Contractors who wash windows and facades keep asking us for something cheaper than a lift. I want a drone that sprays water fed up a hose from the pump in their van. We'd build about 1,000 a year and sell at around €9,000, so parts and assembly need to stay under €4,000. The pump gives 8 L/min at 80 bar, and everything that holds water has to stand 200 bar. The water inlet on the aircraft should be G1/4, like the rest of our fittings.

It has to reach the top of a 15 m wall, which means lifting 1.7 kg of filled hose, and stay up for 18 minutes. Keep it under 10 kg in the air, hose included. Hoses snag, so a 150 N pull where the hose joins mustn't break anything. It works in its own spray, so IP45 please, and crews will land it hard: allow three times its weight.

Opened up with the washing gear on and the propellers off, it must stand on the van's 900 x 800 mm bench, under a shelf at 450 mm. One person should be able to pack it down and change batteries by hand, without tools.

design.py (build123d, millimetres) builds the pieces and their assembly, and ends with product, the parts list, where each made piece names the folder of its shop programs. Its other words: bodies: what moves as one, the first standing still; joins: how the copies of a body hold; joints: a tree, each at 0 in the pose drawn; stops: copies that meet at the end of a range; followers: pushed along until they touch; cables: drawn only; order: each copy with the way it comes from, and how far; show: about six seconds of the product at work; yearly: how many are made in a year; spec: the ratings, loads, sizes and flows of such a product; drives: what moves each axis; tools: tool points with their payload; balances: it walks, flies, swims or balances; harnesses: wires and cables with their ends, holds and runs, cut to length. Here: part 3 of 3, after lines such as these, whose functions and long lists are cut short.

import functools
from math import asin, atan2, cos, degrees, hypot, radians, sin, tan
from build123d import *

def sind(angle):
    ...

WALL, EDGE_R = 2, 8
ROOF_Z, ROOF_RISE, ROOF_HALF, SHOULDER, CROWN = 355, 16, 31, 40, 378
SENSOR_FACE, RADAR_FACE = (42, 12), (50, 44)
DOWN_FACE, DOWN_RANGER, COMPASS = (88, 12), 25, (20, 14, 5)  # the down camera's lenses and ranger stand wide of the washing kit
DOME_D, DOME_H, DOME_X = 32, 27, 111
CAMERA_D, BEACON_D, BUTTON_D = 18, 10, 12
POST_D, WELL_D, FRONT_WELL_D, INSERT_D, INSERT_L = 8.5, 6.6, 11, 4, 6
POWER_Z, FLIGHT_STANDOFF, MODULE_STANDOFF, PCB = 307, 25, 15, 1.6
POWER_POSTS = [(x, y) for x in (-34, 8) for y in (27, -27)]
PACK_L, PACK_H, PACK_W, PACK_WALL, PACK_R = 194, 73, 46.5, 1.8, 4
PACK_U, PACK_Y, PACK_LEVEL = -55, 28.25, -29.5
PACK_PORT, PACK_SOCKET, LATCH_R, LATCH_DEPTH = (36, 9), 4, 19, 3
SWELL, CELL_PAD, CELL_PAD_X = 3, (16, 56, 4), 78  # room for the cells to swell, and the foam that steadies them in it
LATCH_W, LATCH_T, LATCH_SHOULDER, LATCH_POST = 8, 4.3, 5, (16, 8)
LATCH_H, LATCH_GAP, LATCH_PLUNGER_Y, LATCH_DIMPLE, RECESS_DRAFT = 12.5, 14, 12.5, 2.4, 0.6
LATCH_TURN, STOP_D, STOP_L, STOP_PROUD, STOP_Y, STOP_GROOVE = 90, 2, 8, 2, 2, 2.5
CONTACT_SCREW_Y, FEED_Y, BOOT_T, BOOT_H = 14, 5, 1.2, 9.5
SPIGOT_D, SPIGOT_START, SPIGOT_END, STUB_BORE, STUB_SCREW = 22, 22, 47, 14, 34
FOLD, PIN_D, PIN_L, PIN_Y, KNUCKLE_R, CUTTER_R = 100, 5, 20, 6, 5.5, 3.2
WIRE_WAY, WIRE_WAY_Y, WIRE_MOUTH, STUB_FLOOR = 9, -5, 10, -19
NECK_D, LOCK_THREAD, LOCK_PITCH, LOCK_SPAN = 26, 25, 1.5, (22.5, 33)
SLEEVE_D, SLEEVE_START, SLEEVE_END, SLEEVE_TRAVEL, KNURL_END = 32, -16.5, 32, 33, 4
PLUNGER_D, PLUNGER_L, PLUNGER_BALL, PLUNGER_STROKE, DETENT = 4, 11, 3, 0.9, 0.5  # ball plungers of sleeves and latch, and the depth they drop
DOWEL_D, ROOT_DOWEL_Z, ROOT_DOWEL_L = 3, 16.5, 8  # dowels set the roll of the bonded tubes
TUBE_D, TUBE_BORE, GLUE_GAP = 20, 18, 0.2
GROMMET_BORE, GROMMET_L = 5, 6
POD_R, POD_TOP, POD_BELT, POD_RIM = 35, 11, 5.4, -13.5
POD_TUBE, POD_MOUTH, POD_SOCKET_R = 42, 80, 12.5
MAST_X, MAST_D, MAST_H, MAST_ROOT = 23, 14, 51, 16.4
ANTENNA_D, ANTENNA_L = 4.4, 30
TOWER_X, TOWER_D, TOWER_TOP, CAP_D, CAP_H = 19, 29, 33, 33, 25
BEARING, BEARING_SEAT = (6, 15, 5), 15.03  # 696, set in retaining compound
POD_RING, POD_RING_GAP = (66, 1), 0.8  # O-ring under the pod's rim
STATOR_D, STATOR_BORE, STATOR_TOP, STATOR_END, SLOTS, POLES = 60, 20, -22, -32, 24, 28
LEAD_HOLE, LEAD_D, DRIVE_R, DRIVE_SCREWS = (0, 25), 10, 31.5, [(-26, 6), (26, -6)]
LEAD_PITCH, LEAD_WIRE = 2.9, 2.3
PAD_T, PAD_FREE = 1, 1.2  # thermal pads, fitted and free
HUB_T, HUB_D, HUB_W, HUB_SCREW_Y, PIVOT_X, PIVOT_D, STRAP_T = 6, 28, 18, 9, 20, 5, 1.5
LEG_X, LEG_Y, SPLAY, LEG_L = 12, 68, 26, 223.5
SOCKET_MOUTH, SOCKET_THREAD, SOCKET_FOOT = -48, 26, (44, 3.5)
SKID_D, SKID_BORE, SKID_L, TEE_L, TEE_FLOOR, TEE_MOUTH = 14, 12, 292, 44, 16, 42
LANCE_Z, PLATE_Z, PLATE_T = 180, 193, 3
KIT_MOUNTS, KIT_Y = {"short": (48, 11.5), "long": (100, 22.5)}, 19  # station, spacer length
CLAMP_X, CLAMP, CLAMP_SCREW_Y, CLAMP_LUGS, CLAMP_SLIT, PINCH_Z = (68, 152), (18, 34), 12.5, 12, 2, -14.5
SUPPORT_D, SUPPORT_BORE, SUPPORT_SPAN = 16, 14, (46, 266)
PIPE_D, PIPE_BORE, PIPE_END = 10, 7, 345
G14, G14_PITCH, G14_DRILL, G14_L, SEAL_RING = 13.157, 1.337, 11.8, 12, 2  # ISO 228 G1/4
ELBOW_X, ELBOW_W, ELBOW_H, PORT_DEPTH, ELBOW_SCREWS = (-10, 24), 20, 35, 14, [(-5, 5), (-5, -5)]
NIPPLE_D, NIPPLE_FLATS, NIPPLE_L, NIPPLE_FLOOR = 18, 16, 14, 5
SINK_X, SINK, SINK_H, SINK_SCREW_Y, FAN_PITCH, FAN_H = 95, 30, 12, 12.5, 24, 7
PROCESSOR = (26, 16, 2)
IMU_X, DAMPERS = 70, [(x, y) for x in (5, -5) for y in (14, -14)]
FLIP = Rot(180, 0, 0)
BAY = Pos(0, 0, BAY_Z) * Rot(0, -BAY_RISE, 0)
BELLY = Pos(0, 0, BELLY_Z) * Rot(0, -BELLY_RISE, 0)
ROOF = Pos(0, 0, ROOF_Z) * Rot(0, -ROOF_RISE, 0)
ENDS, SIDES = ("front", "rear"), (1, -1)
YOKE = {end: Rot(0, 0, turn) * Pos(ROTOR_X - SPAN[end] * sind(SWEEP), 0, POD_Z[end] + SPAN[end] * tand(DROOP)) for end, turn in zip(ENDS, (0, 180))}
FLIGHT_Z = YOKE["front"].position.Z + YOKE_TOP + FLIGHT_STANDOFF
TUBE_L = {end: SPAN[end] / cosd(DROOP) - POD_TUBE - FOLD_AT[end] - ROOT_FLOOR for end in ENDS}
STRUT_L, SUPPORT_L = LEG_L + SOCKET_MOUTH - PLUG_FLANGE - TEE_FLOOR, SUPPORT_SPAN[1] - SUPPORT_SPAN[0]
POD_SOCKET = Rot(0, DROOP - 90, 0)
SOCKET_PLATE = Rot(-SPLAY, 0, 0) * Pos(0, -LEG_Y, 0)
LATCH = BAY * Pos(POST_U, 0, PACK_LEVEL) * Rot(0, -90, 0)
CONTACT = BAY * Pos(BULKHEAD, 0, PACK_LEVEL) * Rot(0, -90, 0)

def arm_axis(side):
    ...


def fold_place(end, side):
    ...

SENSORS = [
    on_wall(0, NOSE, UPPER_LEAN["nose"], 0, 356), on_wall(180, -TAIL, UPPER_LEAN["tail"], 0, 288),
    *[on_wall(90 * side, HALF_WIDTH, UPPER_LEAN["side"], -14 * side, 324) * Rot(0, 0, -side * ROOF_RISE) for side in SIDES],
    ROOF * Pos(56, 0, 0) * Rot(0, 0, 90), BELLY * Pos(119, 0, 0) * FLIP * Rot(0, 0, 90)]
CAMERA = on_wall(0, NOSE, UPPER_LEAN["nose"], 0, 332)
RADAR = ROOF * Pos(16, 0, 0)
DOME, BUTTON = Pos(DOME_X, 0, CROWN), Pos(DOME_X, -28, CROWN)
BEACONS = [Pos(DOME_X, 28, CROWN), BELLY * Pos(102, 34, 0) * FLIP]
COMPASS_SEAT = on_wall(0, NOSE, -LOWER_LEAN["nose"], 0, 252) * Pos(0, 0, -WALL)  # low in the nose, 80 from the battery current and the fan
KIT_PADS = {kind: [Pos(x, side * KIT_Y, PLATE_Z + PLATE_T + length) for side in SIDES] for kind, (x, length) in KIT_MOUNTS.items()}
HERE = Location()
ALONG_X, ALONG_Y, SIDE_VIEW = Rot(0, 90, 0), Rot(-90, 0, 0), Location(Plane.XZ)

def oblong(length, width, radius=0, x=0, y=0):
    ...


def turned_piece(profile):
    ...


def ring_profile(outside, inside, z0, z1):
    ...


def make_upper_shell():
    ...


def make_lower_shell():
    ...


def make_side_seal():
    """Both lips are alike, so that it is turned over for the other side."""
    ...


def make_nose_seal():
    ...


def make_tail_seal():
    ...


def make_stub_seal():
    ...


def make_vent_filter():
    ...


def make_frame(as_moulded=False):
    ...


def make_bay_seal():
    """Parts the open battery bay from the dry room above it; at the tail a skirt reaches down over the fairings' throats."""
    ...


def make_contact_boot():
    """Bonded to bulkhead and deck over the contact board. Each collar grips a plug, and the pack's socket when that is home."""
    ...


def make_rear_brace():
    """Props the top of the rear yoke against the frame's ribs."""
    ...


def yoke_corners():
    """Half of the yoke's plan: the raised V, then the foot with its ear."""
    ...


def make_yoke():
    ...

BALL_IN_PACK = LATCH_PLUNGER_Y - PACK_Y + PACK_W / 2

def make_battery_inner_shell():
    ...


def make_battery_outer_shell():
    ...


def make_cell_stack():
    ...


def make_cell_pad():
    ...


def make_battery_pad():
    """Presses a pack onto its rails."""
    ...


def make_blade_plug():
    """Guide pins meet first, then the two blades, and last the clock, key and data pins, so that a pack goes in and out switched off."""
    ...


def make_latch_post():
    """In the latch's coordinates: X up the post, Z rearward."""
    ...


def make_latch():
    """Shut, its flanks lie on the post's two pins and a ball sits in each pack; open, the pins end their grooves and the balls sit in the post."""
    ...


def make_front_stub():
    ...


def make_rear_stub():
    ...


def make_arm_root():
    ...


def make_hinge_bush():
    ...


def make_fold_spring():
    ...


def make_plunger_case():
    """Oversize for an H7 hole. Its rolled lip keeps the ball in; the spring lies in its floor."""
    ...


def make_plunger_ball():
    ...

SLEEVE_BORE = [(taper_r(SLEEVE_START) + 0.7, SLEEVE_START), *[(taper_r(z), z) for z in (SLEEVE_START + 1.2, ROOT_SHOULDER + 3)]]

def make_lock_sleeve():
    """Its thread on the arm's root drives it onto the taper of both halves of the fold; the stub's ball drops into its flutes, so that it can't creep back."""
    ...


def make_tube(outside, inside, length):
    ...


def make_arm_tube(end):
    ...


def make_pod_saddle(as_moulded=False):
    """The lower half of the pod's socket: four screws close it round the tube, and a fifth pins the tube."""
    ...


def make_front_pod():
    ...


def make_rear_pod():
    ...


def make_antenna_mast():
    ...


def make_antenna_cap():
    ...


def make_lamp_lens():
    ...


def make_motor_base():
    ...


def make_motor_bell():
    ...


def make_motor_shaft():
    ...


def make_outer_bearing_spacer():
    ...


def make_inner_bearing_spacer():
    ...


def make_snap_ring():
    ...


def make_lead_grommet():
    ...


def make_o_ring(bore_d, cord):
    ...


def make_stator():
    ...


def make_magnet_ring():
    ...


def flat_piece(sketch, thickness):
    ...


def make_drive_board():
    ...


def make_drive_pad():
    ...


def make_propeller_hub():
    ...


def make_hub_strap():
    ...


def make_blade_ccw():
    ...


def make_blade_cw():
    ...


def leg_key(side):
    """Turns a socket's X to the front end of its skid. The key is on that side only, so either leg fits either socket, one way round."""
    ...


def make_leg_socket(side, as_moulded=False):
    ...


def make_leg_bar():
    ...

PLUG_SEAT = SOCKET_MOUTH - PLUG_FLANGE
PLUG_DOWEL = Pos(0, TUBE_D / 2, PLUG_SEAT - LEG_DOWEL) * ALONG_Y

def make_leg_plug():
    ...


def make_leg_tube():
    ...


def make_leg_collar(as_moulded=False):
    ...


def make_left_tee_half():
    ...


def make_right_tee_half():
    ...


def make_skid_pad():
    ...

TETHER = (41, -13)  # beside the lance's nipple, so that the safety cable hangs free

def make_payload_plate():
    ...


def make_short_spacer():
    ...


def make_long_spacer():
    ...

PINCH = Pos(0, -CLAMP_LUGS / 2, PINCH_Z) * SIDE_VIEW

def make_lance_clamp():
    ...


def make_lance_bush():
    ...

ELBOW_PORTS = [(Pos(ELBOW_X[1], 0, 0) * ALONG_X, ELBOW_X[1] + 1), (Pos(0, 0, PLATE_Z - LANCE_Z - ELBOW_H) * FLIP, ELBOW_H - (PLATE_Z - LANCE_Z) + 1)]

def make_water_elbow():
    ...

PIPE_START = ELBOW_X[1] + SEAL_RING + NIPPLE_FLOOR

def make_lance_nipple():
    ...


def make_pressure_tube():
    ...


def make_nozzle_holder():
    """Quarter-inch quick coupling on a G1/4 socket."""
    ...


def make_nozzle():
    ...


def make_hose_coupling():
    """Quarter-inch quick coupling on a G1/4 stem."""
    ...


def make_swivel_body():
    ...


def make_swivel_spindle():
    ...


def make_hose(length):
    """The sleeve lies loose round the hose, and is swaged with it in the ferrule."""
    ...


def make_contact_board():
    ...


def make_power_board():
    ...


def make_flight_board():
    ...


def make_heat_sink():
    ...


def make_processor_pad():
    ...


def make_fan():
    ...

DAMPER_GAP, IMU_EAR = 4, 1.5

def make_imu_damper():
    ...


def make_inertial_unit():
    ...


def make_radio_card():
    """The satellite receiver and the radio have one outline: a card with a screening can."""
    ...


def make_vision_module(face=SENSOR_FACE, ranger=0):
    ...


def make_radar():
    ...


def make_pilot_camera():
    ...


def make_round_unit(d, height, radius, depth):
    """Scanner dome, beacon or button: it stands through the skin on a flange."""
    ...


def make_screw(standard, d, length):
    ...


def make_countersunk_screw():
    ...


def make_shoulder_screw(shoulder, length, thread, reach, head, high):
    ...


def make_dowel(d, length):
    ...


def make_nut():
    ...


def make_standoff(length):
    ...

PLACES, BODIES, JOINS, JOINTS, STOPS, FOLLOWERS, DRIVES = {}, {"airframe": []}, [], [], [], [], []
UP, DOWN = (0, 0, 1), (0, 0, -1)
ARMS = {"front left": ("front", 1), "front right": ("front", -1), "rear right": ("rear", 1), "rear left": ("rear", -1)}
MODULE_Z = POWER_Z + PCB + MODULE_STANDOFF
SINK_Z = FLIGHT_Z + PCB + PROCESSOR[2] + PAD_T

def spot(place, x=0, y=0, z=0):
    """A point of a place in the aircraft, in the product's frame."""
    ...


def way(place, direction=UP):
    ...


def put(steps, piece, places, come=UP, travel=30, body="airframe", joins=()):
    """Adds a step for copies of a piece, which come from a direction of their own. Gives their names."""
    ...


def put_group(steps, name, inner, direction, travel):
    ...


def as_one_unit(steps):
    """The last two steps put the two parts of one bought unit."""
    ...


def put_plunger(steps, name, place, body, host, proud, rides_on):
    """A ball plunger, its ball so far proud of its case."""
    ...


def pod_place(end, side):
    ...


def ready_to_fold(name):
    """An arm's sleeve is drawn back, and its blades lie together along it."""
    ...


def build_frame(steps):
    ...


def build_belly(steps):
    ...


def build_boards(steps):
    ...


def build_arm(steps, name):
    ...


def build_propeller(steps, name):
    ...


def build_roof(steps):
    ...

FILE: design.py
def leg_place(side):
    return BELLY * Pos(LEG_X, 0, 0) * Rot(0, 0, 90 - 90 * side) * SOCKET_PLATE.inverse()


def build_leg(steps, side):
    leg, strut = [], leg_place(side) * leg_key(side)
    up = Plane(strut).z_dir
    skid = Location(Plane((strut * Pos(0, 0, -LEG_L)).position, (1, 0, 0), (0, up.Y, up.Z)))
    plug = put(leg, "Leg plug", strut)
    tube = put(leg, "Leg tube", strut * Pos(0, 0, PLUG_SEAT) * FLIP, travel=40, joins=[(plug, "glue")])
    put(leg, "Leg dowel", strut * PLUG_DOWEL * Pos(0, 0, -TUBE_D), joins=[(plug, "press")])
    put(leg, "Leg collar", strut, DOWN, 180)
    tee = put(leg, "Left tee half", skid, (0, 1, 0), joins=[(tube, "glue")])
    bar = put(leg, "Skid tube", skid * Pos(-SKID_L / 2, 0) * ALONG_X, (0, -1, 0), joins=[(tee, "glue")])
    put(leg, "Right tee half", skid, (0, -1, 0), joins=[(other, "glue") for other in (tee, tube, bar)])
    put(leg, "Skid pad", [skid * Rot(0, turn, 0) * Pos(0, 0, SKID_L / 2) for turn in (90, -90)], joins=[(bar, "press")])
    put_group(steps, "left leg" if side > 0 else "right leg", leg, way(strut, DOWN), 45)


def build_batteries(steps):
    for name, side in (("left battery", 1), ("right battery", -1)):
        pack, place = [], BAY * Pos(PACK_U, side * PACK_Y, PACK_LEVEL) * Rot(-90 * side, 0, 0)
        inner = put(pack, "Battery inner shell", place, body=name)
        cells = put(pack, "Cell stack", place, body=name, joins=[(inner, "glue")])
        put(pack, "Cell pad", [place * Pos(k * CELL_PAD_X, 0, PACK_W / 2 - PACK_WALL - SWELL) for k in SIDES], body=name, joins=[(cells, "glue")])
        put(pack, "Battery outer shell", place, body=name, joins=[(inner, "weld")])  # ultrasonic
        put_group(steps, name, pack, way(LATCH), 215)
        JOINTS.append({"name": name, "type": "slide", "on": "airframe", "moves": name, "at": spot(place), "axis": way(LATCH), "range": [0, 215], "comes_out": True,
                       "after": {"battery latch": LATCH_TURN}, "holds_by": [f"Battery pad-{SIDES.index(side) + 1}", inner]})
        STOPS.append({"joint": name, "at": 0, "between": [cells, f"Blade plug-{SIDES.index(side) + 1}"]})
    bar, proud = [], DETENT + (LATCH_R - BALL_IN_PACK) * sind(RECESS_DRAFT)
    latch = put(bar, "Battery latch", LATCH, body="latch")
    for k, side in enumerate(SIDES, 1):
        put_plunger(bar, f"latch detent {k}", LATCH * Pos(0, side * LATCH_PLUNGER_Y) * FLIP, "latch", latch, proud, [f"Battery inner shell-{k}", "Latch post-1"])
    put_group(steps, "latch", bar, way(LATCH), 30)
    washer = put(steps, "Latch wave spring", LATCH * Pos(0, 0, LATCH_T))
    put(steps, "Latch screw", LATCH * Pos(0, 0, LATCH_SHOULDER))
    JOINTS.append({"name": "battery latch", "type": "hinge", "on": "airframe", "moves": "latch", "at": spot(LATCH), "axis": way(LATCH), "range": [0, LATCH_TURN],
                   "holds_by": [washer, latch]})
    STOPS.extend({"joint": "battery latch", "at": angle, "between": [latch, "Latch stop-1"]} for angle in (0, LATCH_TURN))


LANCE = Pos(0, 0, LANCE_Z)
INLET = Pos(0, 0, PLATE_Z - ELBOW_H - SEAL_RING) * FLIP
SWIVEL = INLET * Pos(0, 0, 30)
SNAP_HOOK = (20, 3)  # bore and wire
HOOK = SWIVEL * Pos(13, 0, 7) * Rot(0, 45, 0) * Pos(11.56, 0)  # through the swivel's lug, drawn up by the safety cable
HOLDER = LANCE * Pos(PIPE_END + NIPPLE_FLOOR + SEAL_RING, 0) * ALONG_X
HOSE_L = spot(SWIVEL, z=26)[2]


def build_kit(steps):
    kit, lance, sheath, top = [], [], [], PLATE_Z + PLATE_T
    put(kit, "Water elbow", LANCE)
    put(kit, "Bonded seal", [LANCE * place for place, _ in ELBOW_PORTS])
    coupling = put(kit, "Hose coupling", INLET)
    pipe = put(lance, "Pressure tube", LANCE * Pos(PIPE_START, 0) * ALONG_X)
    put(lance, "Lance nipple", LANCE * Pos(PIPE_START - NIPPLE_FLOOR, 0) * ALONG_X, DOWN, joins=[(pipe, "weld")])
    support = put(sheath, "Lance support tube", LANCE * Pos(SUPPORT_SPAN[0], 0) * ALONG_X)
    for x, come in zip(CLAMP_X, (-1, 1)):
        put(sheath, "Lance clamp", LANCE * Pos(x, 0), (come, 0, 0), 40, joins=[(support, "clamp")])
    put(sheath, "Screw M3x12", [LANCE * Pos(x, 0) * PINCH for x in CLAMP_X])
    put(sheath, "Lance bush", [LANCE * Pos(x, 0) * Rot(0, turn, 0) for x, turn in zip(SUPPORT_SPAN, (-90, 90))], joins=[(support, "glue")])
    put_group(lance, "lance support", sheath, (1, 0, 0), 310)
    put(lance, "Lance nipple", LANCE * Pos(PIPE_END + NIPPLE_FLOOR, 0) * Rot(0, -90, 0), DOWN, joins=[(pipe, "weld")])
    put_group(kit, "lance", lance, (1, 0, 0), 20)
    put(kit, "Bonded seal", HOLDER * Pos(0, 0, -SEAL_RING))
    holder = put(kit, "Nozzle holder", HOLDER)
    put(kit, "Nozzle", HOLDER * Pos(0, 0, 29), joins=[(holder, "snap")])  # a ball lock
    put(kit, "Payload plate", Pos(0, 0, PLATE_Z))
    put(kit, "Screw M3x8", [Pos(x, y, top) for x, y in ELBOW_SCREWS])
    put(kit, "Screw M3x8", [Pos(x, side * CLAMP_SCREW_Y, top) for x in CLAMP_X for side in SIDES])
    for kind, pads in KIT_PADS.items():
        put(steps, f"{kind.capitalize()} spacer", [pad * FLIP for pad in pads])
    put_group(steps, "washing kit", kit, DOWN, 30)
    for screw, (x, _) in zip(("Screw M3x20", "Screw M3x30"), KIT_MOUNTS.values()):
        put(steps, screw, [Pos(x, side * KIT_Y, PLATE_Z) * FLIP for side in SIDES], travel=40)
    hose = []
    swivel = put(hose, "Swivel body", SWIVEL, joins=[(coupling, "snap")])  # a ball lock
    spindle = put(hose, "Swivel spindle", SWIVEL, body="hose")
    as_one_unit(hose)
    put(hose, "Snap hook", HOOK, joins=[(swivel, "snap")])  # comes fitted to the swivel
    as_one_unit(hose)
    put(hose, "Hose", SWIVEL * Pos(0, 0, 26), body="hose", joins=[(spindle, "crimp")])
    put_group(steps, "hose", hose, DOWN, 20)
    JOINTS.append({"name": "hose swivel", "type": "hinge", "on": "airframe", "moves": "hose", "at": spot(SWIVEL), "axis": UP})


ORDER = []  # every screw in a metal thread gets threadlocker
build_frame(ORDER)
build_belly(ORDER)
for arm_name in ARMS:
    build_arm(ORDER, arm_name)
build_boards(ORDER)
build_roof(ORDER)
for leg_side in SIDES:
    build_leg(ORDER, leg_side)
build_batteries(ORDER)
for arm_name in ARMS:
    build_propeller(ORDER, arm_name)
build_kit(ORDER)


# ---- Wiring
def usb(name):
    return [f"{name}_DM", f"{name}_DP"]


def serial(name):
    return [f"{name}_TX", f"{name}_RX"]


def fused(name, *signals):
    """A unit's own fused supply, then its signals."""
    return [f"{name}_5V", "GND", *signals]


FLIGHT_LINK = ["+12V", "+12V", "GND", "GND", "DSHOT1", "DSHOT2", "DSHOT3", "DSHOT4", "VOLTS"]
PACK_LINK = ["PACK1_SCL", "PACK1_SDA", "KEY", "SIGNAL_GND", "PACK2_SDA", "PACK2_SCL"]
UNIT_NETS = {
    **{f"{view.capitalize()} vision": fused(view, *usb(view)) for view in ("FRONT", "REAR", "LEFT", "RIGHT", "TOP", "DOWN")},
    "Pilot camera": fused("PILOT", *usb("PILOT")), "Radio": fused("RADIO", *usb("VIDEO"), *serial("RADIO")), "Satellite receiver": fused("RTK", *serial("RTK")),
    "Radar": fused("RADAR", *serial("RADAR")), "Scanner": fused("SCAN", *serial("SCAN")), "Upper beacon": fused("FLASH1", "FLASH1"), "Lower beacon": fused("FLASH2", "FLASH2"),
    "Inertial unit": fused("IMU", "CS", "SCK", "MISO", "MOSI"), "Compass": fused("COMPASS", "SCL", "SDA"), "Fan": fused("FAN", "FAN_PWM"), "Power button": ["KEY", "GND"]}
LOOMS = {"Left roof": ["Left vision", "Rear vision", "Radar", "Pilot camera", "Upper beacon"], "Right roof": ["Power button", "Right vision", "Top vision", "Scanner", "Front vision"]}
FLIGHT_SOCKETS = {  # J3 onward
    "Satellite receiver": (68, 28.5), "Left roof": (85, 28.5), "Lower beacon": (101.5, 28.5), "Compass": (111, 28.5),
    "Radio": (69, -28.5), "Right roof": (86, -28.5), "Down vision": (112, -28.5), "Fan": (102, -28.5), "Inertial unit": (70, -21)}
COLOURS = ["red", "black", "white", "green", "yellow", "blue"]
PHASES = {"U": "black", "V": "yellow", "W": "red"}
FORE, AFT = (1, 0, 0), (-1, 0, 0)


def lead(copy, place, at, out, by="lead", **more):
    return {"on": copy, "by": by, "at": spot(place, *at), "out": way(place, out), **more}


def via(*points):
    return [spot(HERE, *point) for point in points]


def taped(copy, point, along, **more):
    return {"by": "tape", "on": copy, "at": spot(HERE, *point), "along": along, **more}


def motor_lead(number, name, phase):
    """It is drawn through its own hole in the grommet, and then soldered."""
    pod, k = pod_place(*ARMS[name]), list(PHASES).index(phase)
    x = (k - 1) * LEAD_PITCH
    return {"name": f"Motor lead {phase} {name}", "after": f"Drive board-{number}",
            "ends": {"coil": lead(f"Motor stator-{number}", pod, (x, LEAD_HOLE[1], STATOR_TOP + 3), UP),
                     "drive": {"board": f"Drive board-{number}", "ref": f"J{k + 2}", "by": "solder", "out": way(pod, (0, -0.3, 1))}},
            "runs": [["coil", 40, spot(pod, x, LEAD_HOLE[1], -9), spot(pod, x, 19, 2), "drive"]],
            "wires": [[phase, "coil.1", "drive.1", f"AWG18 silicone {PHASES[phase]}", 9]]}


def arm_harness(number, name):
    """Threaded outward, bare ends first, while the arm is still an open tube; braid guards it through the fold."""
    end, side = ARMS[name]
    pod, fold, yoke = pod_place(end, side), YOKE[end] * fold_place(end, side), YOKE[end]
    left = 1 if "left" in name else -1
    radio_x, receiver_x, card_top = POWER_POSTS[2][0], POWER_POSTS[0][0], MODULE_Z + PCB
    plugged = {"board": "Power board-1", "after": "Power board-1", "keyed": "by length and label"}
    ends = {"power": {**plugged, "ref": f"J{number}", "out": way(yoke, FORE)}, "signal": {**plugged, "ref": f"J{number + 7}"},
            "drive": {"board": f"Drive board-{number}", "ref": "J1", "by": "solder", "out": way(pod, (0.8, 0, 0.6)), "after": f"Drive board-{number}"}}
    holds = {hold: {"by": grommet, "after": grommet, "at": at, "along": way(fold)} for hold, grommet, at in (
        ("grommet", f"Arm grommet-{number}", spot(pod * POD_SOCKET, z=POD_TUBE + GROMMET_L / 2)),
        ("stub", f"Stub grommet-{number}", spot(yoke * arm_axis(side), z=SPIGOT_START - GROMMET_L / 2)))}
    inboard = spot(yoke, -4, 6 * side, 1)
    through, to_power, to_signal = {"front": (386, 70, 100), "rear": (326, 80, 105)}[end]
    runs = [{"via": ["stub", through, spot(fold, 0, -3, -24), spot(fold, 0, WIRE_WAY_Y, 0), spot(fold, 0, WIRE_WAY_Y, 14), "grommet"], "cover": "braid"},
            ["stub", to_power, inboard, "power"], ["stub", to_signal, inboard, spot(yoke, -45, 16 * side, 34), "signal"], ["grommet", 100, spot(pod, 6, 4, 4), spot(pod, 2, -8, -1), "drive"]]
    coax = [{"kind": "coax 1.13", "d": 1.13, "from": "radio", "to": "link"}]
    if end == "front":
        ends["link"] = lead(f"Link antenna-{number}", pod, (MAST_X, 0, POD_TOP + MAST_H - WALL - ANTENNA_L), DOWN)
        ends["radio"] = lead("Radio-1", HERE, (radio_x + 11, 16 * left, card_top), UP, "U.FL", exit=FORE, after="Radio-1")
        runs += [["grommet", 95, spot(pod, 8, 0, 0), "link"], ["stub", 105, inboard, "radio"]]
    else:
        antenna = f"Satellite antenna-{number - 2}"
        ends["link"], ends["helix"] = (lead(antenna, pod, (TOWER_X, y, TOWER_TOP + 4), DOWN, "solder", after=antenna) for y in (3, -3))
        ends["radio"] = lead("Radio-1", HERE, (radio_x - 11, 19 * left, card_top), UP, "U.FL", exit=AFT, after="Radio-1")
        ends["receiver"] = lead("Satellite receiver-1", HERE, (receiver_x - 11, 9 * left, card_top), UP, "U.FL", exit=AFT, after="Radio-1")
        runs += [["grommet", 95, spot(pod, 5, y, 2), tip] for tip, y in (("link", 3), ("helix", -3))]
        holds["tape"] = taped("Satellite receiver-1", (receiver_x, 17 * left, MODULE_Z + 5.8), FORE, after="Radio-1")
        runs += [["stub", 122, inboard, "tape", 32, "radio"], ["stub", 110, inboard, "receiver"]]
        coax.append({"kind": "coax 1.13", "d": 1.13, "from": "receiver", "to": "helix"})
    return {"name": f"Arm {name}", "after": f"Lock sleeve-{number}", "ends": ends, "holds": holds, "runs": runs, "cables": coax,
            "wires": [[f"ARM{number}>VBAT", "power.2", "drive.1", "AWG18 silicone red", 5.5], ["GND", "power.1", "drive.2", "AWG18 silicone black", 5.5],
                      ["GND>SIGNAL_GND", "signal.1", "drive.3", "AWG28 PTFE brown", 0.01], [f"DSHOT{number}>DSHOT", "signal.2", "drive.4", "AWG28 PTFE white", 0.01]]}


def feed_harness(net, side, colour, contact, power):
    """Soldered to the contact board on the bench, led up through the deck beside its fellow, and soldered to the power board from above."""
    return {"name": f"Battery feed {colour}", "after": "Contact board-1",
            "ends": {"contact": {"board": "Contact board-1", "ref": contact, "by": "solder", "out": way(CONTACT, (1, 0, 0.15))},
                     "power": {"board": "Power board-1", "ref": power, "by": "solder", "out": (1, 0, 0.3), "after": "Power board-1"}},
            "runs": [["contact", 39, *via((38, side * FEED_Y, 308)), "power"]], "wires": [[net, "contact.1", "power.1", f"AWG8 silicone {colour}", 23]]}


def flight_socket(name, **more):
    return {"board": "Flight board-1", "ref": f"J{list(FLIGHT_SOCKETS).index(name) + 3}", **more}


def unit_wires(name, end, first_pin=0, gauge=30):
    return [[net, f"board.{first_pin + k}", f"{end}.{k}", f"AWG{gauge} PTFE {colour}", 0.4 if k < 3 else 0.01] for k, (net, colour) in enumerate(zip(UNIT_NETS[name], COLOURS), 1)]


def run(*course, cover="twisted"):
    """course: ends, holds, free lengths and points."""
    return {"via": [spot(HERE, *item) if isinstance(item, tuple) else item for item in course], "cover": cover}


def sensor_harness(name, unit_end, *course, **holds):
    return {"name": f"{name} cable", "after": "@flight board", "ends": {"board": flight_socket(name, keyed="by label"), "unit": unit_end}, "holds": holds,
            "runs": [run("board", *course, "unit")], "wires": unit_wires(name, "unit")}


def roof_loom(name, side, units, branches, **holds):
    """Taped into the roof on the bench, its pairs twisted. Its one plug hangs on a loop that lets the roof's rim be held 80 above the boards."""
    ends, wires = {"board": flight_socket(name)}, []
    for unit_name, (end, unit_end) in zip(LOOMS[name], units.items()):
        ends[end] = unit_end
        wires += unit_wires(unit_name, end, len(wires), 28)
    holds.update(anchor=taped("Upward radar-1", (10, 10 * side, 346), way(ROOF, FORE)), crown=taped("Upper shell-1", (88, 25 * side, CROWN - WALL - 1.5), FORE))
    loop = [(x, y * side, z) for x, y, z in ((70, 25, 347), (40, 21, 342), (-10, 25, 339), (-42, 20, 334), (-30, 9, 338))]
    runs = [run("board", 190, *loop, "anchor", cover="braid"), run("anchor", 95, (45, 20 * side, 352), (68, 26 * side, 362), "crown"), *branches]
    return {"name": f"{name} loom", "after": "Pilot camera-1", "ends": ends, "holds": holds, "runs": runs, "wires": wires}


BACK, TOP_EDGE = (0, 0, -WALL - 8), (0, SENSOR_FACE[1] / 2 + 2, -WALL - 5)
YOKE_NOSE = YOKE["front"].position.X + yoke_corners()[0][0][0]
HARNESSES = [
    *[motor_lead(number, name, phase) for number, name in enumerate(ARMS, 1) for phase in PHASES],
    *[arm_harness(number, name) for number, name in enumerate(ARMS, 1)],
    feed_harness("VBAT", 1, "red", "J3", "J6"), feed_harness("GND", -1, "black", "J4", "J7"),
    {"name": "Flight board supply", "after": "@flight board", "ends": {"power": {"board": "Power board-1", "ref": "J5"}, "flight": {"board": "Flight board-1", "ref": "J1"}},
     "runs": [["power", 100, *via((-8, -14, 333), (15, 0, 336), (42, 0, 346)), "flight"]],
     "wires": [[net, f"power.{k}", f"flight.{k}", "AWG26 PTFE " + {"+12V": "red", "GND": "black"}.get(net, "white"), 0.9 if k < 5 else 0.01] for k, net in enumerate(FLIGHT_LINK, 1)]},
    {"name": "Battery data", "after": "Contact board-1",
     "ends": {"contact": {"board": "Contact board-1", "ref": "J5", "out": way(CONTACT, FORE)}, "flight": {"board": "Flight board-1", "ref": "J2", "after": "@flight board", "keyed": "by length"}},
     "runs": [run("contact", 85, (44, 0, 303), (42, -6, 320), (43, -17, 337), "flight")],
     "wires": [[net, f"contact.{k}", f"flight.{k}", f"AWG30 PTFE {colour}", 0.01] for k, (net, colour) in enumerate(zip(PACK_LINK, ("yellow", "blue", "red", "black", "green", "white")), 1)]},
    sensor_harness("Satellite receiver", lead("Satellite receiver-1", HERE, (POWER_POSTS[0][0] + 10, 26, MODULE_Z + PCB), UP, "JST GH 4", row=(0, 1, 0)), 105, (50, 27, 338), (-10, 29, 336)),
    sensor_harness("Radio", lead("Radio-1", HERE, (POWER_POSTS[2][0] + 10.5, -25, MODULE_Z + PCB), UP, "JST GH 6", row=(0, 1, 0)), 62, (45, -27, 341)),
    sensor_harness("Fan", lead("Fan-1", HERE, (SINK_X + 4, -SINK / 2, SINK_Z + SINK_H + 4), (0, -1, 0)), 27, (101, -26, 344)),
    sensor_harness("Inertial unit", lead("Inertial unit-1", HERE, (IMU_X, -3, FLIGHT_Z + PCB + DAMPER_GAP + 9), UP), 38, (70, -13, 349)),
    sensor_harness("Down vision", lead("Down vision module-1", SENSORS[5], BACK, DOWN), 100, (116, -38, 339), (127, -32, 312), "tape", 50,
                   tape=taped("Yoke-1", (YOKE_NOSE + 1.2, -10, 275), DOWN)),
    sensor_harness("Lower beacon", lead("Beacon-1", BEACONS[1], (0, 0, -WALL - 5), DOWN), 100, (104, 40, 338), (125, 38, 312), "tape", 60,
                   tape=taped("Yoke-1", (YOKE_NOSE + 1.2, 24, 275), DOWN)),
    sensor_harness("Compass", lead("Compass-1", COMPASS_SEAT, (0, 0, -COMPASS[2]), DOWN), 92, (118, 32, 340), (128, 22, 315), "tape", 42,
                   tape=taped("Yoke-1", (YOKE_NOSE + 1.2, 8, 283), DOWN)),
    roof_loom("Left roof", 1,
              {"side": lead("Vision module-3", SENSORS[2], TOP_EDGE, (0, 1, 0)), "rear": lead("Vision module-2", SENSORS[1], TOP_EDGE, (0, 1, 0)),
               "radar": lead("Upward radar-1", RADAR, (RADAR_FACE[0] / 2 - 4, 0, -WALL - 7), DOWN), "camera": lead("Pilot camera-1", CAMERA, (12, 0, -WALL - 6), FORE),
               "beacon": lead("Beacon-2", BEACONS[0], (0, 0, -WALL - 5), DOWN)},
              [run("anchor", 65, (26, 22, 346), (18, 40, 343), "side"), run("anchor", 115, (-25, 3, 342), "tail", 85, (-135, 0, 309), "rear"), run("anchor", 37, "radar"),
               run("crown", 85, (112, 36, 360), (131, 28, 338), "camera"), run("crown", 33, (104, 27, 364), "beacon")],
              tail=taped("Upper shell-1", (-85, 0, 327.3), way(ROOF, FORE))),
    roof_loom("Right roof", -1,
              {"button": lead("Power button-1", BUTTON, (0, 0, -WALL - 8), DOWN), "side": lead("Vision module-4", SENSORS[3], TOP_EDGE, (0, 1, 0)),
               "top": lead("Vision module-5", SENSORS[4], BACK, DOWN), "scanner": lead("Laser scanner-1", DOME, (0, -12, -WALL - 7), DOWN),
               "front": lead("Vision module-1", SENSORS[0], BACK, DOWN)},
              [run("anchor", 65, (26, -22, 346), (18, -40, 343), "side"), run("anchor", 60, (48, -6, 352), "top"), run("crown", 37, (104, -18, 362), "scanner"),
               run("crown", 60, (108, -18, 359), (120, -4, 356), "front"), run("crown", 35, (103, -27, 361), "button")])]


def placed(piece, shape):
    return [place * shape for place in PLACES[piece]]


if __name__ == "__main__":
    assembly = Compound(children=[
        *placed("Upper shell", make_upper_shell()),  # Upper shell
        *placed("Lower shell", make_lower_shell()),  # Lower shell

        *placed("Frame", make_frame()),  # Frame
        *placed("Side seal", make_side_seal()),  # Side seal
        *placed("Nose seal", make_nose_seal()),  # Nose seal
        *placed("Tail seal", make_tail_seal()),  # Tail seal
        *placed("Bay seal", make_bay_seal()),  # Bay seal
        *placed("Contact boot", make_contact_boot()),  # Contact boot
        *placed("Vent filter", make_vent_filter()),  # Vent filter
        *placed("Yoke", make_yoke()),  # Yoke
        *placed("Rear brace", make_rear_brace()),  # Rear brace
        *placed("Stub seal", make_stub_seal()),  # Stub seal
        *placed("Front stub", make_front_stub()),  # Front stub
        *placed("Rear stub", make_rear_stub()),  # Rear stub
        *placed("Arm root", make_arm_root()),  # Arm root
        *placed("Hinge bush", make_hinge_bush()),  # Hinge bush
        *placed("Lock sleeve", make_lock_sleeve()),  # Lock sleeve
        *placed("Front pod", make_front_pod()),  # Front pod
        *placed("Rear pod", make_rear_pod()),  # Rear pod
        *placed("Pod saddle", make_pod_saddle()),  # Pod saddle
        *placed("Antenna mast", make_antenna_mast()),  # Antenna mast
        *placed("Antenna cap", make_antenna_cap()),  # Antenna cap
        *placed("Lamp lens", make_lamp_lens()),  # Lamp lens
        *placed("Motor base", make_motor_base()),  # Motor base
        *placed("Motor bell", make_motor_bell()),  # Motor bell
        *placed("Motor shaft", make_motor_shaft()),  # Motor shaft
        *placed("Outer bearing spacer", make_outer_bearing_spacer()),  # Outer bearing spacer
        *placed("Inner bearing spacer", make_inner_bearing_spacer()),  # Inner bearing spacer
        *placed("Drive thermal pad", make_drive_pad()),  # Drive thermal pad
        *placed("Drive board", make_drive_board()),  # Drive board
        *placed("Propeller hub", make_propeller_hub()),  # Propeller hub
        *placed("Hub strap", make_hub_strap()),  # Hub strap
        *placed("Blade CW", make_blade_cw()),  # Blade CW
        *placed("Blade CCW", make_blade_ccw()),  # Blade CCW
        *placed("Leg bar", make_leg_bar()),  # Leg bar
        *placed("Left leg socket", make_leg_socket(1)),  # Left leg socket
        *placed("Right leg socket", make_leg_socket(-1)),  # Right leg socket
        *placed("Leg plug", make_leg_plug()),  # Leg plug
        *placed("Leg collar", make_leg_collar()),  # Leg collar
        *placed("Left tee half", make_left_tee_half()),  # Left tee half
        *placed("Right tee half", make_right_tee_half()),  # Right tee half
        *placed("Skid pad", make_skid_pad()),  # Skid pad
        *placed("Battery inner shell", make_battery_inner_shell()),  # Battery inner shell
        *placed("Battery outer shell", make_battery_outer_shell()),  # Battery outer shell
        *placed("Battery pad", make_battery_pad()),  # Battery pad
        *placed("Cell pad", make_cell_pad()),  # Cell pad
        *placed("Latch post", make_latch_post()),  # Latch post
        *placed("Battery latch", make_latch()),  # Battery latch
        *placed("Contact board", make_contact_board()),  # Contact board
        *placed("Power board", make_power_board()),  # Power board
        *placed("Flight board", make_flight_board()),  # Flight board
        *placed("Heat sink", make_heat_sink()),  # Heat sink
        *placed("Processor thermal pad", make_processor_pad()),  # Processor thermal pad
        *placed("IMU damper", make_imu_damper()),  # IMU damper
        *placed("Payload plate", make_payload_plate()),  # Payload plate
        *placed("Short spacer", make_short_spacer()),  # Short spacer
        *placed("Long spacer", make_long_spacer()),  # Long spacer
        *placed("Lance clamp", make_lance_clamp()),  # Lance clamp
        *placed("Lance bush", make_lance_bush()),  # Lance bush
        *placed("Water elbow", make_water_elbow()),  # Water elbow
        *placed("Lance nipple", make_lance_nipple()),  # Lance nipple
        *placed("Pressure tube", make_pressure_tube()),  # Pressure tube
        *placed("Front arm tube", make_arm_tube("front")),  # Front arm tube
        *placed("Rear arm tube", make_arm_tube("rear")),  # Rear arm tube
        *placed("Leg tube", make_leg_tube()),  # Leg tube
        *placed("Skid tube", make_tube(SKID_D, SKID_BORE, SKID_L)),  # Skid tube
        *placed("Lance support tube", make_tube(SUPPORT_D, SUPPORT_BORE, SUPPORT_L)),  # Lance support tube
        *placed("Motor stator", make_stator()),  # Motor stator
        *placed("Motor rotor", make_magnet_ring()),  # Motor rotor
        *placed("Bearing outer ring", make_tube(BEARING[1], 9.3, BEARING[2])),  # Bearing outer ring
        *placed("Bearing inner ring", make_tube(8.9, BEARING[0], BEARING[2])),  # Bearing inner ring
        *placed("Stub grommet", make_tube(STUB_BORE + 0.5, GROMMET_BORE, GROMMET_L)),  # Stub grommet
        *placed("Lead grommet", make_lead_grommet()),  # Lead grommet
        *placed("Arm grommet", make_tube(TUBE_BORE + 0.5, GROMMET_BORE, GROMMET_L)),  # Arm grommet
        *placed("Cell stack", make_cell_stack()),  # Cell stack
        *placed("Blade plug", make_blade_plug()),  # Blade plug
        *placed("Satellite antenna", turned_piece([(0, 0), (11, 0), (11, 16, 1), (0, 16)])),  # Satellite antenna
        *placed("Link antenna", turned_piece(ring_profile(ANTENNA_D, 0, -ANTENNA_L, 0))),  # Link antenna
        *placed("Satellite receiver", make_radio_card()),  # Satellite receiver
        *placed("Radio", make_radio_card()),  # Radio
        *placed("Vision processor", flat_piece(oblong(*PROCESSOR[:2]), PROCESSOR[2])),  # Vision processor
        *placed("Fan", make_fan()),  # Fan
        *placed("Inertial unit", make_inertial_unit()),  # Inertial unit
        *placed("Vision module", make_vision_module()),  # Vision module
        *placed("Down vision module", make_vision_module(DOWN_FACE, DOWN_RANGER)),  # Down vision module
        *placed("Compass", flat_piece(oblong(*COMPASS[:2], 2), COMPASS[2])),  # Compass
        *placed("Pilot camera", make_pilot_camera()),  # Pilot camera
        *placed("Upward radar", make_radar()),  # Upward radar
        *placed("Laser scanner", make_round_unit(DOME_D, DOME_H, 13, 7)),  # Laser scanner
        *placed("Beacon", make_round_unit(BEACON_D, 3, 2.5, 5)),  # Beacon
        *placed("Power button", make_round_unit(BUTTON_D, 1.5, 0.8, 8)),  # Power button
        *placed("Hose coupling", make_hose_coupling()),  # Hose coupling
        *placed("Nozzle holder", make_nozzle_holder()),  # Nozzle holder
        *placed("Nozzle", make_nozzle()),  # Nozzle
        *placed("Swivel body", make_swivel_body()),  # Swivel body
        *placed("Swivel spindle", make_swivel_spindle()),  # Swivel spindle
        *placed("Snap hook", make_o_ring(*SNAP_HOOK)),  # Snap hook
        *placed("Hose", make_hose(HOSE_L)),  # Hose
        *placed("Bonded seal", make_tube(20.6, 13.7, SEAL_RING)),  # Bonded seal
        *placed("Hinge pin", make_dowel(PIN_D, PIN_L)),  # Hinge pin
        *placed("Arm dowel", make_dowel(DOWEL_D, ROOT_DOWEL_L)),  # Arm dowel
        *placed("Leg dowel", make_dowel(DOWEL_D, TUBE_D)),  # Leg dowel
        *placed("Latch stop", make_dowel(STOP_D, STOP_L)),  # Latch stop
        *placed("Fold spring", make_fold_spring()),  # Fold spring
        *placed("Plunger case", make_plunger_case()),  # Plunger case
        *placed("Plunger ball", make_plunger_ball()),  # Plunger ball
        *placed("Bearing snap ring", make_snap_ring()),  # Bearing snap ring
        *placed("Blade screw", make_shoulder_screw(PIVOT_D, 8, 4, 5, 8, 4)),  # Blade screw
        *placed("Latch screw", make_shoulder_screw(4, LATCH_SHOULDER, 3, 7, 7, 3)),  # Latch screw
        *placed("Blade washer", make_tube(10, 5.3, 1)),  # Blade washer
        *placed("Blade wave spring", make_tube(10, 5.3, 0.5)),  # Blade wave spring
        *placed("Latch wave spring", make_tube(8, 4.3, LATCH_SHOULDER - LATCH_T)),  # Latch wave spring
        *placed("Sink spacer", make_tube(5, 2.7, PROCESSOR[2] + PAD_T)),  # Sink spacer
        *placed("Insert", turned_piece(ring_profile(INSERT_D, 3, -INSERT_L, 0))),  # Insert
        *placed("Lock nut", make_nut()),  # Lock nut
        *placed("Standoff 15", make_standoff(MODULE_STANDOFF)),  # Standoff 15
        *placed("Standoff 25", make_standoff(FLIGHT_STANDOFF)),  # Standoff 25
        *placed("Countersunk screw", make_countersunk_screw()),  # Countersunk screw
        *placed("Washer M4", make_tube(9, 4.3, 0.8)),  # Washer M4
        *placed("Pod O-ring", make_o_ring(*POD_RING)),  # Pod O-ring
        *placed("Drive shim", make_tube(6, 3, PAD_T)),  # Drive shim
        *placed("Hub screw", make_screw("ISO4762", 3, 10)),  # Hub screw
        *placed("Screw M3x20", make_screw("ISO4762", 3, 20)),  # Screw M3x20
        *placed("Screw M3x30", make_screw("ISO4762", 3, 30)),  # Screw M3x30
        *placed("Screw M2.5x6", make_screw("ISO7380", 2.5, 6)),  # Screw M2.5x6
        *placed("Screw M2.5x12", make_screw("ISO7380", 2.5, 12)),  # Screw M2.5x12
        *placed("Screw M3x8", make_screw("ISO7380", 3, 8)),  # Screw M3x8
        *placed("Screw M3x10", make_screw("ISO7380", 3, 10)),  # Screw M3x10
        *placed("Screw M3x12", make_screw("ISO7380", 3, 12)),  # Screw M3x12
        *placed("Screw M4x6", make_screw("ISO7380", 4, 6)),  # Screw M4x6
        *placed("Screw M4x10", make_screw("ISO7380", 4, 10)),  # Screw M4x10
        *placed("Screw M4x12", make_screw("ISO7380", 4, 12)),  # Screw M4x12
    ])

NYLON, ALLOY, STRONG_ALLOY, ACETAL, EPDM = "PA6-GF30", "aluminium 6061-T6", "aluminium 7075-T6", "acetal (POM)", "rubber EPDM"
GREY, DARK, BLACK, ANODISED, GREY_ANODISED, STAINLESS = "#626d6d plastic", "#383f3f plastic", "black plastic", "black anodised aluminium", "dark grey anodised aluminium", "stainless steel"
MOTOR = "frameless brushless outrunner motor 6010, 24 slots, 28 poles, 130 rpm/V, 52.8 V 700 W"
HOSE_SWIVEL = "hose swivel with O-ring, 1/4 inch plug, swaged ferrule and round snap hook 20 x 3 in its lug, 250 bar"
PLUNGER = "stainless press-in spring plunger 4 x 11, ball 3, stroke 0.9, 12 to 22 N"


def made(folder, material, finish, **more):
    return {"folder": folder, "material": material, "finish": finish, **more}


def unit(name, grams, finish, **more):
    return {"bought": name, "grams": grams, "finish": finish, **more}


def thread(male, d, pitch, z0, z1, place=HERE):
    return {"male": male, "d": d, "pitch": pitch, "from": list((place * Pos(0, 0, z0)).position), "to": list((place * Pos(0, 0, z1)).position)}


def pipe_thread(male, place, z0, z1):
    return thread(male, G14, G14_PITCH, z0, z1, place)


def lock_thread(male):
    return thread(male, LOCK_THREAD, LOCK_PITCH, *(LOCK_SPAN if male else (SLEEVE_BORE[-1][1], SLEEVE_END)))


def leg_thread(male):
    return thread(male, SOCKET_THREAD, LOCK_PITCH, *((SOCKET_MOUTH, SOCKET_MOUTH + 9) if male else (SOCKET_MOUTH + 8, SOCKET_MOUTH - 1)))


def carbon_tube(outside, inside, length, work="cut"):
    return unit(f"roll-wrapped carbon tube {outside} x {inside}, {work} to {length:.0f}", round((outside ** 2 - inside ** 2) * 0.785 * length * 0.00155), "#4c5555 plastic")


def dowel(d, length):
    return {"bought": f"ISO2338 {d}x{length}", "material": "stainless steel 303", "finish": STAINLESS}


def standoff(length):
    return unit(f"aluminium hexagon standoff M3 x {length}, male and female", round(0.06 * length, 1), "aluminium", threads=[thread(True, 3, 0.5, 0, -5), thread(False, 3, 0.5, length, length - 8)])


def rotors_at(turns):
    return {f"{name} rotor": 360 * turns for name in ARMS}


def folds_at(end, angle):
    return {f"{name} fold": angle for name in ARMS if name.startswith(end)}


STOWING = {joint: value for name in ARMS for joint, value in ready_to_fold(name).items()}

product = {
    "name": "Facade washing quadcopter",
    "yearly": 1000,
    "pieces": {
        "Upper shell": made("upper_shell", NYLON, GREY),
        "Lower shell": made("lower_shell", NYLON, GREY),
        "Frame": made("frame", NYLON, BLACK),
        "Side seal": made("side_seal", EPDM, "black rubber"),
        "Nose seal": made("nose_seal", EPDM, "black rubber"),
        "Tail seal": made("tail_seal", EPDM, "black rubber"),
        "Bay seal": made("bay_seal", EPDM, "black rubber"),
        "Contact boot": made("contact_boot", EPDM, "black rubber"),
        "Vent filter": made("vent_filter", "foam", "black foam"),
        "Yoke": made("yoke", ALLOY, ANODISED),
        "Rear brace": made("rear_brace", ALLOY, ANODISED),
        "Stub seal": made("stub_seal", EPDM, "black rubber"),
        "Front stub": made("front_stub", STRONG_ALLOY, ANODISED),
        "Rear stub": made("rear_stub", STRONG_ALLOY, ANODISED),
        "Arm root": made("arm_root", STRONG_ALLOY, GREY_ANODISED, threads=[lock_thread(True)]),
        "Hinge bush": made("hinge_bush", ACETAL, "white plastic"),
        "Lock sleeve": made("lock_sleeve", ALLOY, GREY_ANODISED, threads=[lock_thread(False)]),
        "Front pod": made("front_pod", NYLON, DARK),
        "Rear pod": made("rear_pod", NYLON, DARK),
        "Pod saddle": made("pod_saddle", NYLON, DARK),
        "Antenna mast": made("antenna_mast", "ASA", BLACK),
        "Antenna cap": made("antenna_cap", "ASA", DARK),
        "Lamp lens": made("lamp_lens", "PC", "clear"),
        "Motor base": made("motor_base", ALLOY, ANODISED),
        "Motor bell": made("motor_bell", STRONG_ALLOY, ANODISED),
        "Motor shaft": made("motor_shaft", "stainless steel 420", "steel"),
        "Outer bearing spacer": made("outer_bearing_spacer", ALLOY, "aluminium"),
        "Inner bearing spacer": made("inner_bearing_spacer", ALLOY, "aluminium"),
        "Drive thermal pad": made("drive_pad", "silicone", "light blue rubber"),
        "Drive board": made("drive_board", "FR4", "green"),
        "Propeller hub": made("propeller_hub", ALLOY, ANODISED),
        "Hub strap": made("hub_strap", ALLOY, ANODISED),
        "Blade CW": made("blade_cw", NYLON, DARK),
        "Blade CCW": made("blade_ccw", NYLON, DARK),
        "Leg bar": made("leg_bar", ALLOY, ANODISED),
        "Left leg socket": made("left_leg_socket", NYLON, GREY, threads=[leg_thread(True)]),
        "Right leg socket": made("right_leg_socket", NYLON, GREY, threads=[leg_thread(True)]),
        "Leg plug": made("leg_plug", ALLOY, ANODISED),
        "Leg collar": made("leg_collar", NYLON, DARK, threads=[leg_thread(False)]),
        "Left tee half": made("left_tee_half", NYLON, DARK),
        "Right tee half": made("right_tee_half", NYLON, DARK),
        "Skid pad": made("skid_pad", EPDM, "black rubber"),
        "Battery inner shell": made("battery_inner_shell", "PC-ABS V0", BLACK),
        "Battery outer shell": made("battery_outer_shell", "PC-ABS V0", BLACK),
        "Battery pad": made("battery_pad", "foam", "black foam"),
        "Cell pad": made("cell_pad", "foam", "black foam"),
        "Latch post": made("latch_post", ALLOY, ANODISED),
        "Battery latch": made("latch", ALLOY, GREY_ANODISED),
        "Contact board": made("contact_board", "FR4", "green"),
        "Power board": made("power_board", "FR4", "green"),
        "Flight board": made("flight_board", "FR4", "green"),
        "Heat sink": made("heat_sink", "aluminium 6063-T6", ANODISED),
        "Processor thermal pad": made("processor_pad", "silicone", "light blue rubber"),
        "IMU damper": made("imu_damper", "silicone", "white rubber"),
        "Payload plate": made("payload_plate", ALLOY, ANODISED),
        "Short spacer": made("short_spacer", ALLOY, ANODISED),
        "Long spacer": made("long_spacer", ALLOY, ANODISED),
        "Lance clamp": made("lance_clamp", ALLOY, ANODISED),
        "Lance bush": made("lance_bush", "phenolic laminate", BLACK),
        "Water elbow": made("water_elbow", "stainless steel 316", STAINLESS, threads=[pipe_thread(False, place, 0, 2.5 - PORT_DEPTH) for place, _ in ELBOW_PORTS]),
        "Lance nipple": made("lance_nipple", "stainless steel 316", STAINLESS, threads=[pipe_thread(True, HERE, -2.5, -G14_L)]),
        "Pressure tube": made("pressure_tube", "stainless steel 316", STAINLESS),
        "Front arm tube": carbon_tube(TUBE_D, TUBE_BORE, TUBE_L["front"], "jig-drilled and cut"),
        "Rear arm tube": carbon_tube(TUBE_D, TUBE_BORE, TUBE_L["rear"], "jig-drilled and cut"),
        "Leg tube": carbon_tube(TUBE_D, TUBE_BORE, STRUT_L, "jig-drilled and cut"),
        "Skid tube": carbon_tube(SKID_D, SKID_BORE, SKID_L),
        "Lance support tube": carbon_tube(SUPPORT_D, SUPPORT_BORE, SUPPORT_L),
        "Motor stator": unit(MOTOR, 105, "copper"),
        "Motor rotor": unit(MOTOR, 62, "black paint"),
        "Bearing outer ring": unit("BEARING 696-2RS", 2.6, "steel"),
        "Bearing inner ring": unit("BEARING 696-2RS", 1.3, "steel"),
        "Stub grommet": unit("split rubber grommet 14 x 5 x 6", 1, "black rubber", material=EPDM),
        "Lead grommet": unit("three-hole sealing grommet 10 x 4.5 for 2.3 wires", 0.4, "black rubber", material=EPDM),
        "Arm grommet": unit("split rubber grommet 18 x 5 x 6", 1.6, "black rubber", material=EPDM),
        "Cell stack": unit("12S lithium polymer cell stack 52.8 V 5935 mAh 274 Wh with blade socket and protection board: thermistor, SMBus gauge, "
                           "precharge and ideal-diode output, switched by its key contact", 1245, "aluminium"),
        "Blade plug": unit("polarised battery blade plug, 2 poles 60 V 50 A and 3 signal pins", 5, BLACK),
        "Satellite antenna": unit("helical RTK and 2.4 GHz link antenna 22 x 16", 12, "copper"),
        "Link antenna": unit("2.4 and 5.8 GHz sleeve dipole antenna 4.4 x 30 with U.FL lead", 3, "brass"),
        "Satellite receiver": unit("dual-antenna RTK receiver module 5 V 1 W", 18, "steel"),
        "Radio": unit("four-antenna video and control radio module, USB and serial, 5 V 2 W", 22, "steel"),
        "Vision processor": unit("vision processor module 5 V 4 W", 4, BLACK),
        "Fan": unit("fan 30 x 30 x 7 with speed input, 5 V 0.6 W", 7, BLACK),
        "Inertial unit": unit("dual inertial and barometer module 5 V 0.3 W", 14, "aluminium"),
        "Compass": unit("potted compass module 5 V 0.05 W", 3, BLACK),
        "Vision module": unit("stereo camera and infrared ranger module 5 V 0.8 W", 14, BLACK),
        "Down vision module": unit("wide-base stereo camera and infrared ranger module 5 V 0.8 W", 20, BLACK),
        "Pilot camera": unit("pilot camera module 5 V 1 W", 18, BLACK),
        "Upward radar": unit("millimetre-wave radar module 5 V 1.5 W", 35, "#2e3636 plastic"),
        "Laser scanner": unit("360 degree laser scanner 5 V 2 W", 45, "#1d4f4c plastic"),
        "Beacon": unit("LED beacon 5 V 1 W", 2, "clear"),
        "Power button": unit("sealed momentary push switch 12 mm, 5 V signal", 3, BLACK),
        "Hose coupling": unit("1/4 inch quick coupling, G1/4 male, 250 bar", 55, STAINLESS, material="stainless steel 316", threads=[pipe_thread(True, HERE, 0, -G14_L)]),
        "Nozzle holder": unit("1/4 inch quick coupling, G1/4 female, 250 bar", 38, STAINLESS, material="stainless steel 316", threads=[pipe_thread(False, HERE, 0, 11)]),
        "Nozzle": unit("0 degree quick-plug nozzle, 1.2 mm, 8 L/min at 80 bar", 14, "#c0283a plastic"),
        "Swivel body": unit(HOSE_SWIVEL, 30, STAINLESS, material="stainless steel 316"),
        "Swivel spindle": unit(HOSE_SWIVEL, 20, STAINLESS, material="stainless steel 316"),
        "Snap hook": unit(HOSE_SWIVEL, 4, STAINLESS, material="stainless steel 316"),
        "Hose": unit("braided thermoplastic hose, 6 mm bore, 200 bar, with chafe sleeve", round(0.086 * HOSE_L), "#e0963c plastic", material="TPU"),
        "Bonded seal": unit("bonded seal G1/4, stainless and NBR", 1.5, STAINLESS),
        "Hinge pin": dowel(PIN_D, PIN_L),
        "Arm dowel": dowel(DOWEL_D, ROOT_DOWEL_L),
        "Leg dowel": dowel(DOWEL_D, TUBE_D),
        "Latch stop": dowel(STOP_D, STOP_L),
        "Fold spring": unit("stainless disc spring DIN 2093 A10, 10 x 5.2 x 0.5, 0.75 free, 340 N at 0.55", 0.2, STAINLESS),
        "Plunger case": unit(PLUNGER, 0.6, STAINLESS),
        "Plunger ball": unit(PLUNGER, 0.1, STAINLESS),
        "Bearing snap ring": unit("lugless retaining clip for a 15 bore, 1 thick", 0.4, "steel", flexible=True),
        "Blade screw": unit("stainless shoulder screw 5 x 8, M4", 3, STAINLESS, threads=[thread(True, 4, 0.7, -8, -13)]),
        "Latch screw": unit("stainless shoulder screw 4 x 5, M3", 1.5, STAINLESS, threads=[thread(True, 3, 0.5, -5, -12)]),
        "Blade washer": {"bought": "NYLON M5"},
        "Blade wave spring": unit("light wave washer 10 x 5.3 x 0.15, 1.2 free, 20 N at 0.5", 0.1, STAINLESS),
        "Latch wave spring": unit("light wave washer 8 x 4.3 x 0.2, 1.3 free, 40 N at 0.7", 0.1, STAINLESS),
        "Sink spacer": unit("nylon spacer 5 x 2.7 x 3", 0.1, "white plastic", material="PA6"),
        "Insert": {"bought": "INSERT M3x6"},
        "Lock nut": {"bought": "ISO10511 M3"},
        "Standoff 15": standoff(MODULE_STANDOFF),
        "Standoff 25": standoff(FLIGHT_STANDOFF),
        "Countersunk screw": {"bought": "ISO10642 M3x8"},
        "Washer M4": {"bought": "ISO7089 M4"},
        "Pod O-ring": {"bought": "ORING 66x1"},
        "Drive shim": unit("shim washer DIN 988 3 x 6 x 1", 0.2, STAINLESS),
        "Hub screw": {"bought": "ISO4762 M3x10"},
        "Screw M3x20": {"bought": "ISO4762 M3x20"},
        "Screw M3x30": {"bought": "ISO4762 M3x30"},
        "Screw M2.5x6": {"bought": "ISO7380 M2.5x6"},
        "Screw M2.5x12": {"bought": "ISO7380 M2.5x12"},
        "Screw M3x8": {"bought": "ISO7380 M3x8"},
        "Screw M3x10": {"bought": "ISO7380 M3x10"},
        "Screw M3x12": {"bought": "ISO7380 M3x12"},
        "Screw M4x6": {"bought": "ISO7380 M4x6"},
        "Screw M4x10": {"bought": "ISO7380 M4x10"},
        "Screw M4x12": {"bought": "ISO7380 M4x12"},
    },
    "bodies": BODIES,
    "joins": JOINS,
    "joints": JOINTS,
    "stops": STOPS,
    "followers": FOLLOWERS,
    "drives": DRIVES,
    "tools": [{"on": "Water elbow-1", "at": spot(INLET), "payload_kg": 1.7}],  # the hanging hose
    "balances": True,
    "harnesses": HARNESSES,
    # Rails: 52.8 V (46 V under load) from both packs through the contact board (a 30 A fuse each) and the AWG8 feed to the power board,
    #   23 A hovering at 9 kg, 62 A for seconds; 12 V 1.8 A of 3.5 from the power board to the flight board, which makes two 5 V rails of it:
    #   0.8 A of 4 (controller, inertial unit, compass, receiver, radio) and 3.2 A of 5 (processor and all else), with a 1 A fuse for each unit;
    #   12 V 0.1 A (gates and lamp) from a converter on each drive board.
    # Switch: the power button grounds the packs' key contacts; a short press and a long one turn their outputs on, through a precharge, or off.
    #   Each pack reports charge, current and temperature on its own SMBus, and the controller also measures the rail.
    # Motors: each has its drive board in the pod, reached through a 15 A fuse, an XT30 plug and its arm harness (5.5 A hovering; the drive
    #   measures its current and limits it to 15 A), and three leads; no encoders or brakes.
    # Roof units: two looms to the flight board; the other units a cable each, the radio's with USB for video. Antennas: coax in the arm harnesses.
    # Stop: the pilot's motor-stop command comes by radio and ends the drive signals; the ground crew's foot valve cuts the water.
    #   The drives report their speed back on the DSHOT wires, and the controller ends all four signals within 0.2 s of a motor failing.
    "cables": [{"d": 2, "finish": "steel", "through": [["airframe", spot(HERE, *TETHER, PLATE_Z), DOWN], ["airframe", spot(HOOK, 12.5), [-0.4, 0, -1]]]}],  # catches the hose if the coupling lets go
    "order": ORDER,
    "show": [
        {"move": STOWING, "seconds": 0.5},
        *[{"move": folds_at(end, angle), "seconds": 0.5} for end, angle in (("rear", FOLD), ("front", FOLD), ("front", 0), ("rear", 0))],
        {"move": dict.fromkeys(STOWING, 0), "seconds": 0.5}, {"light": True, "seconds": 0.2},
        {"move": rotors_at(0.6), "seconds": 0.8}, {"move": {**rotors_at(7), "hose swivel": 180}, "seconds": 3, "steady": True}],
    "spec": {
        "grams": 7100,  # 6.3 kg of aircraft, and an estimated 0.8 kg of kit and hose
        "volts": 52.8, "watts": 900, "run_hours": 0.3,
        "ip": 45,  # the battery bay is a wet well that drains aft; seam, stub and bay seals and the contact boot close the room of the boards
        "mates": [["Water elbow-1", "G1/4"]],
        "loads": [{"in": "Pressure tube-1", "bar": 200}, {"on": "Water elbow-1", "newtons": 150, "way": DOWN}, {"on": "Nozzle-1", "newtons": 16, "way": [-1, 0, 0]},
                  {"on": "Motor base-1", "newtons": 44, "way": UP}],
        "flows": [{"of": "water", "bar": 80, "in": spot(SWIVEL, z=24 + HOSE_L), "out": spot(HOLDER, z=42), "bore": 1.2}],
    },
}
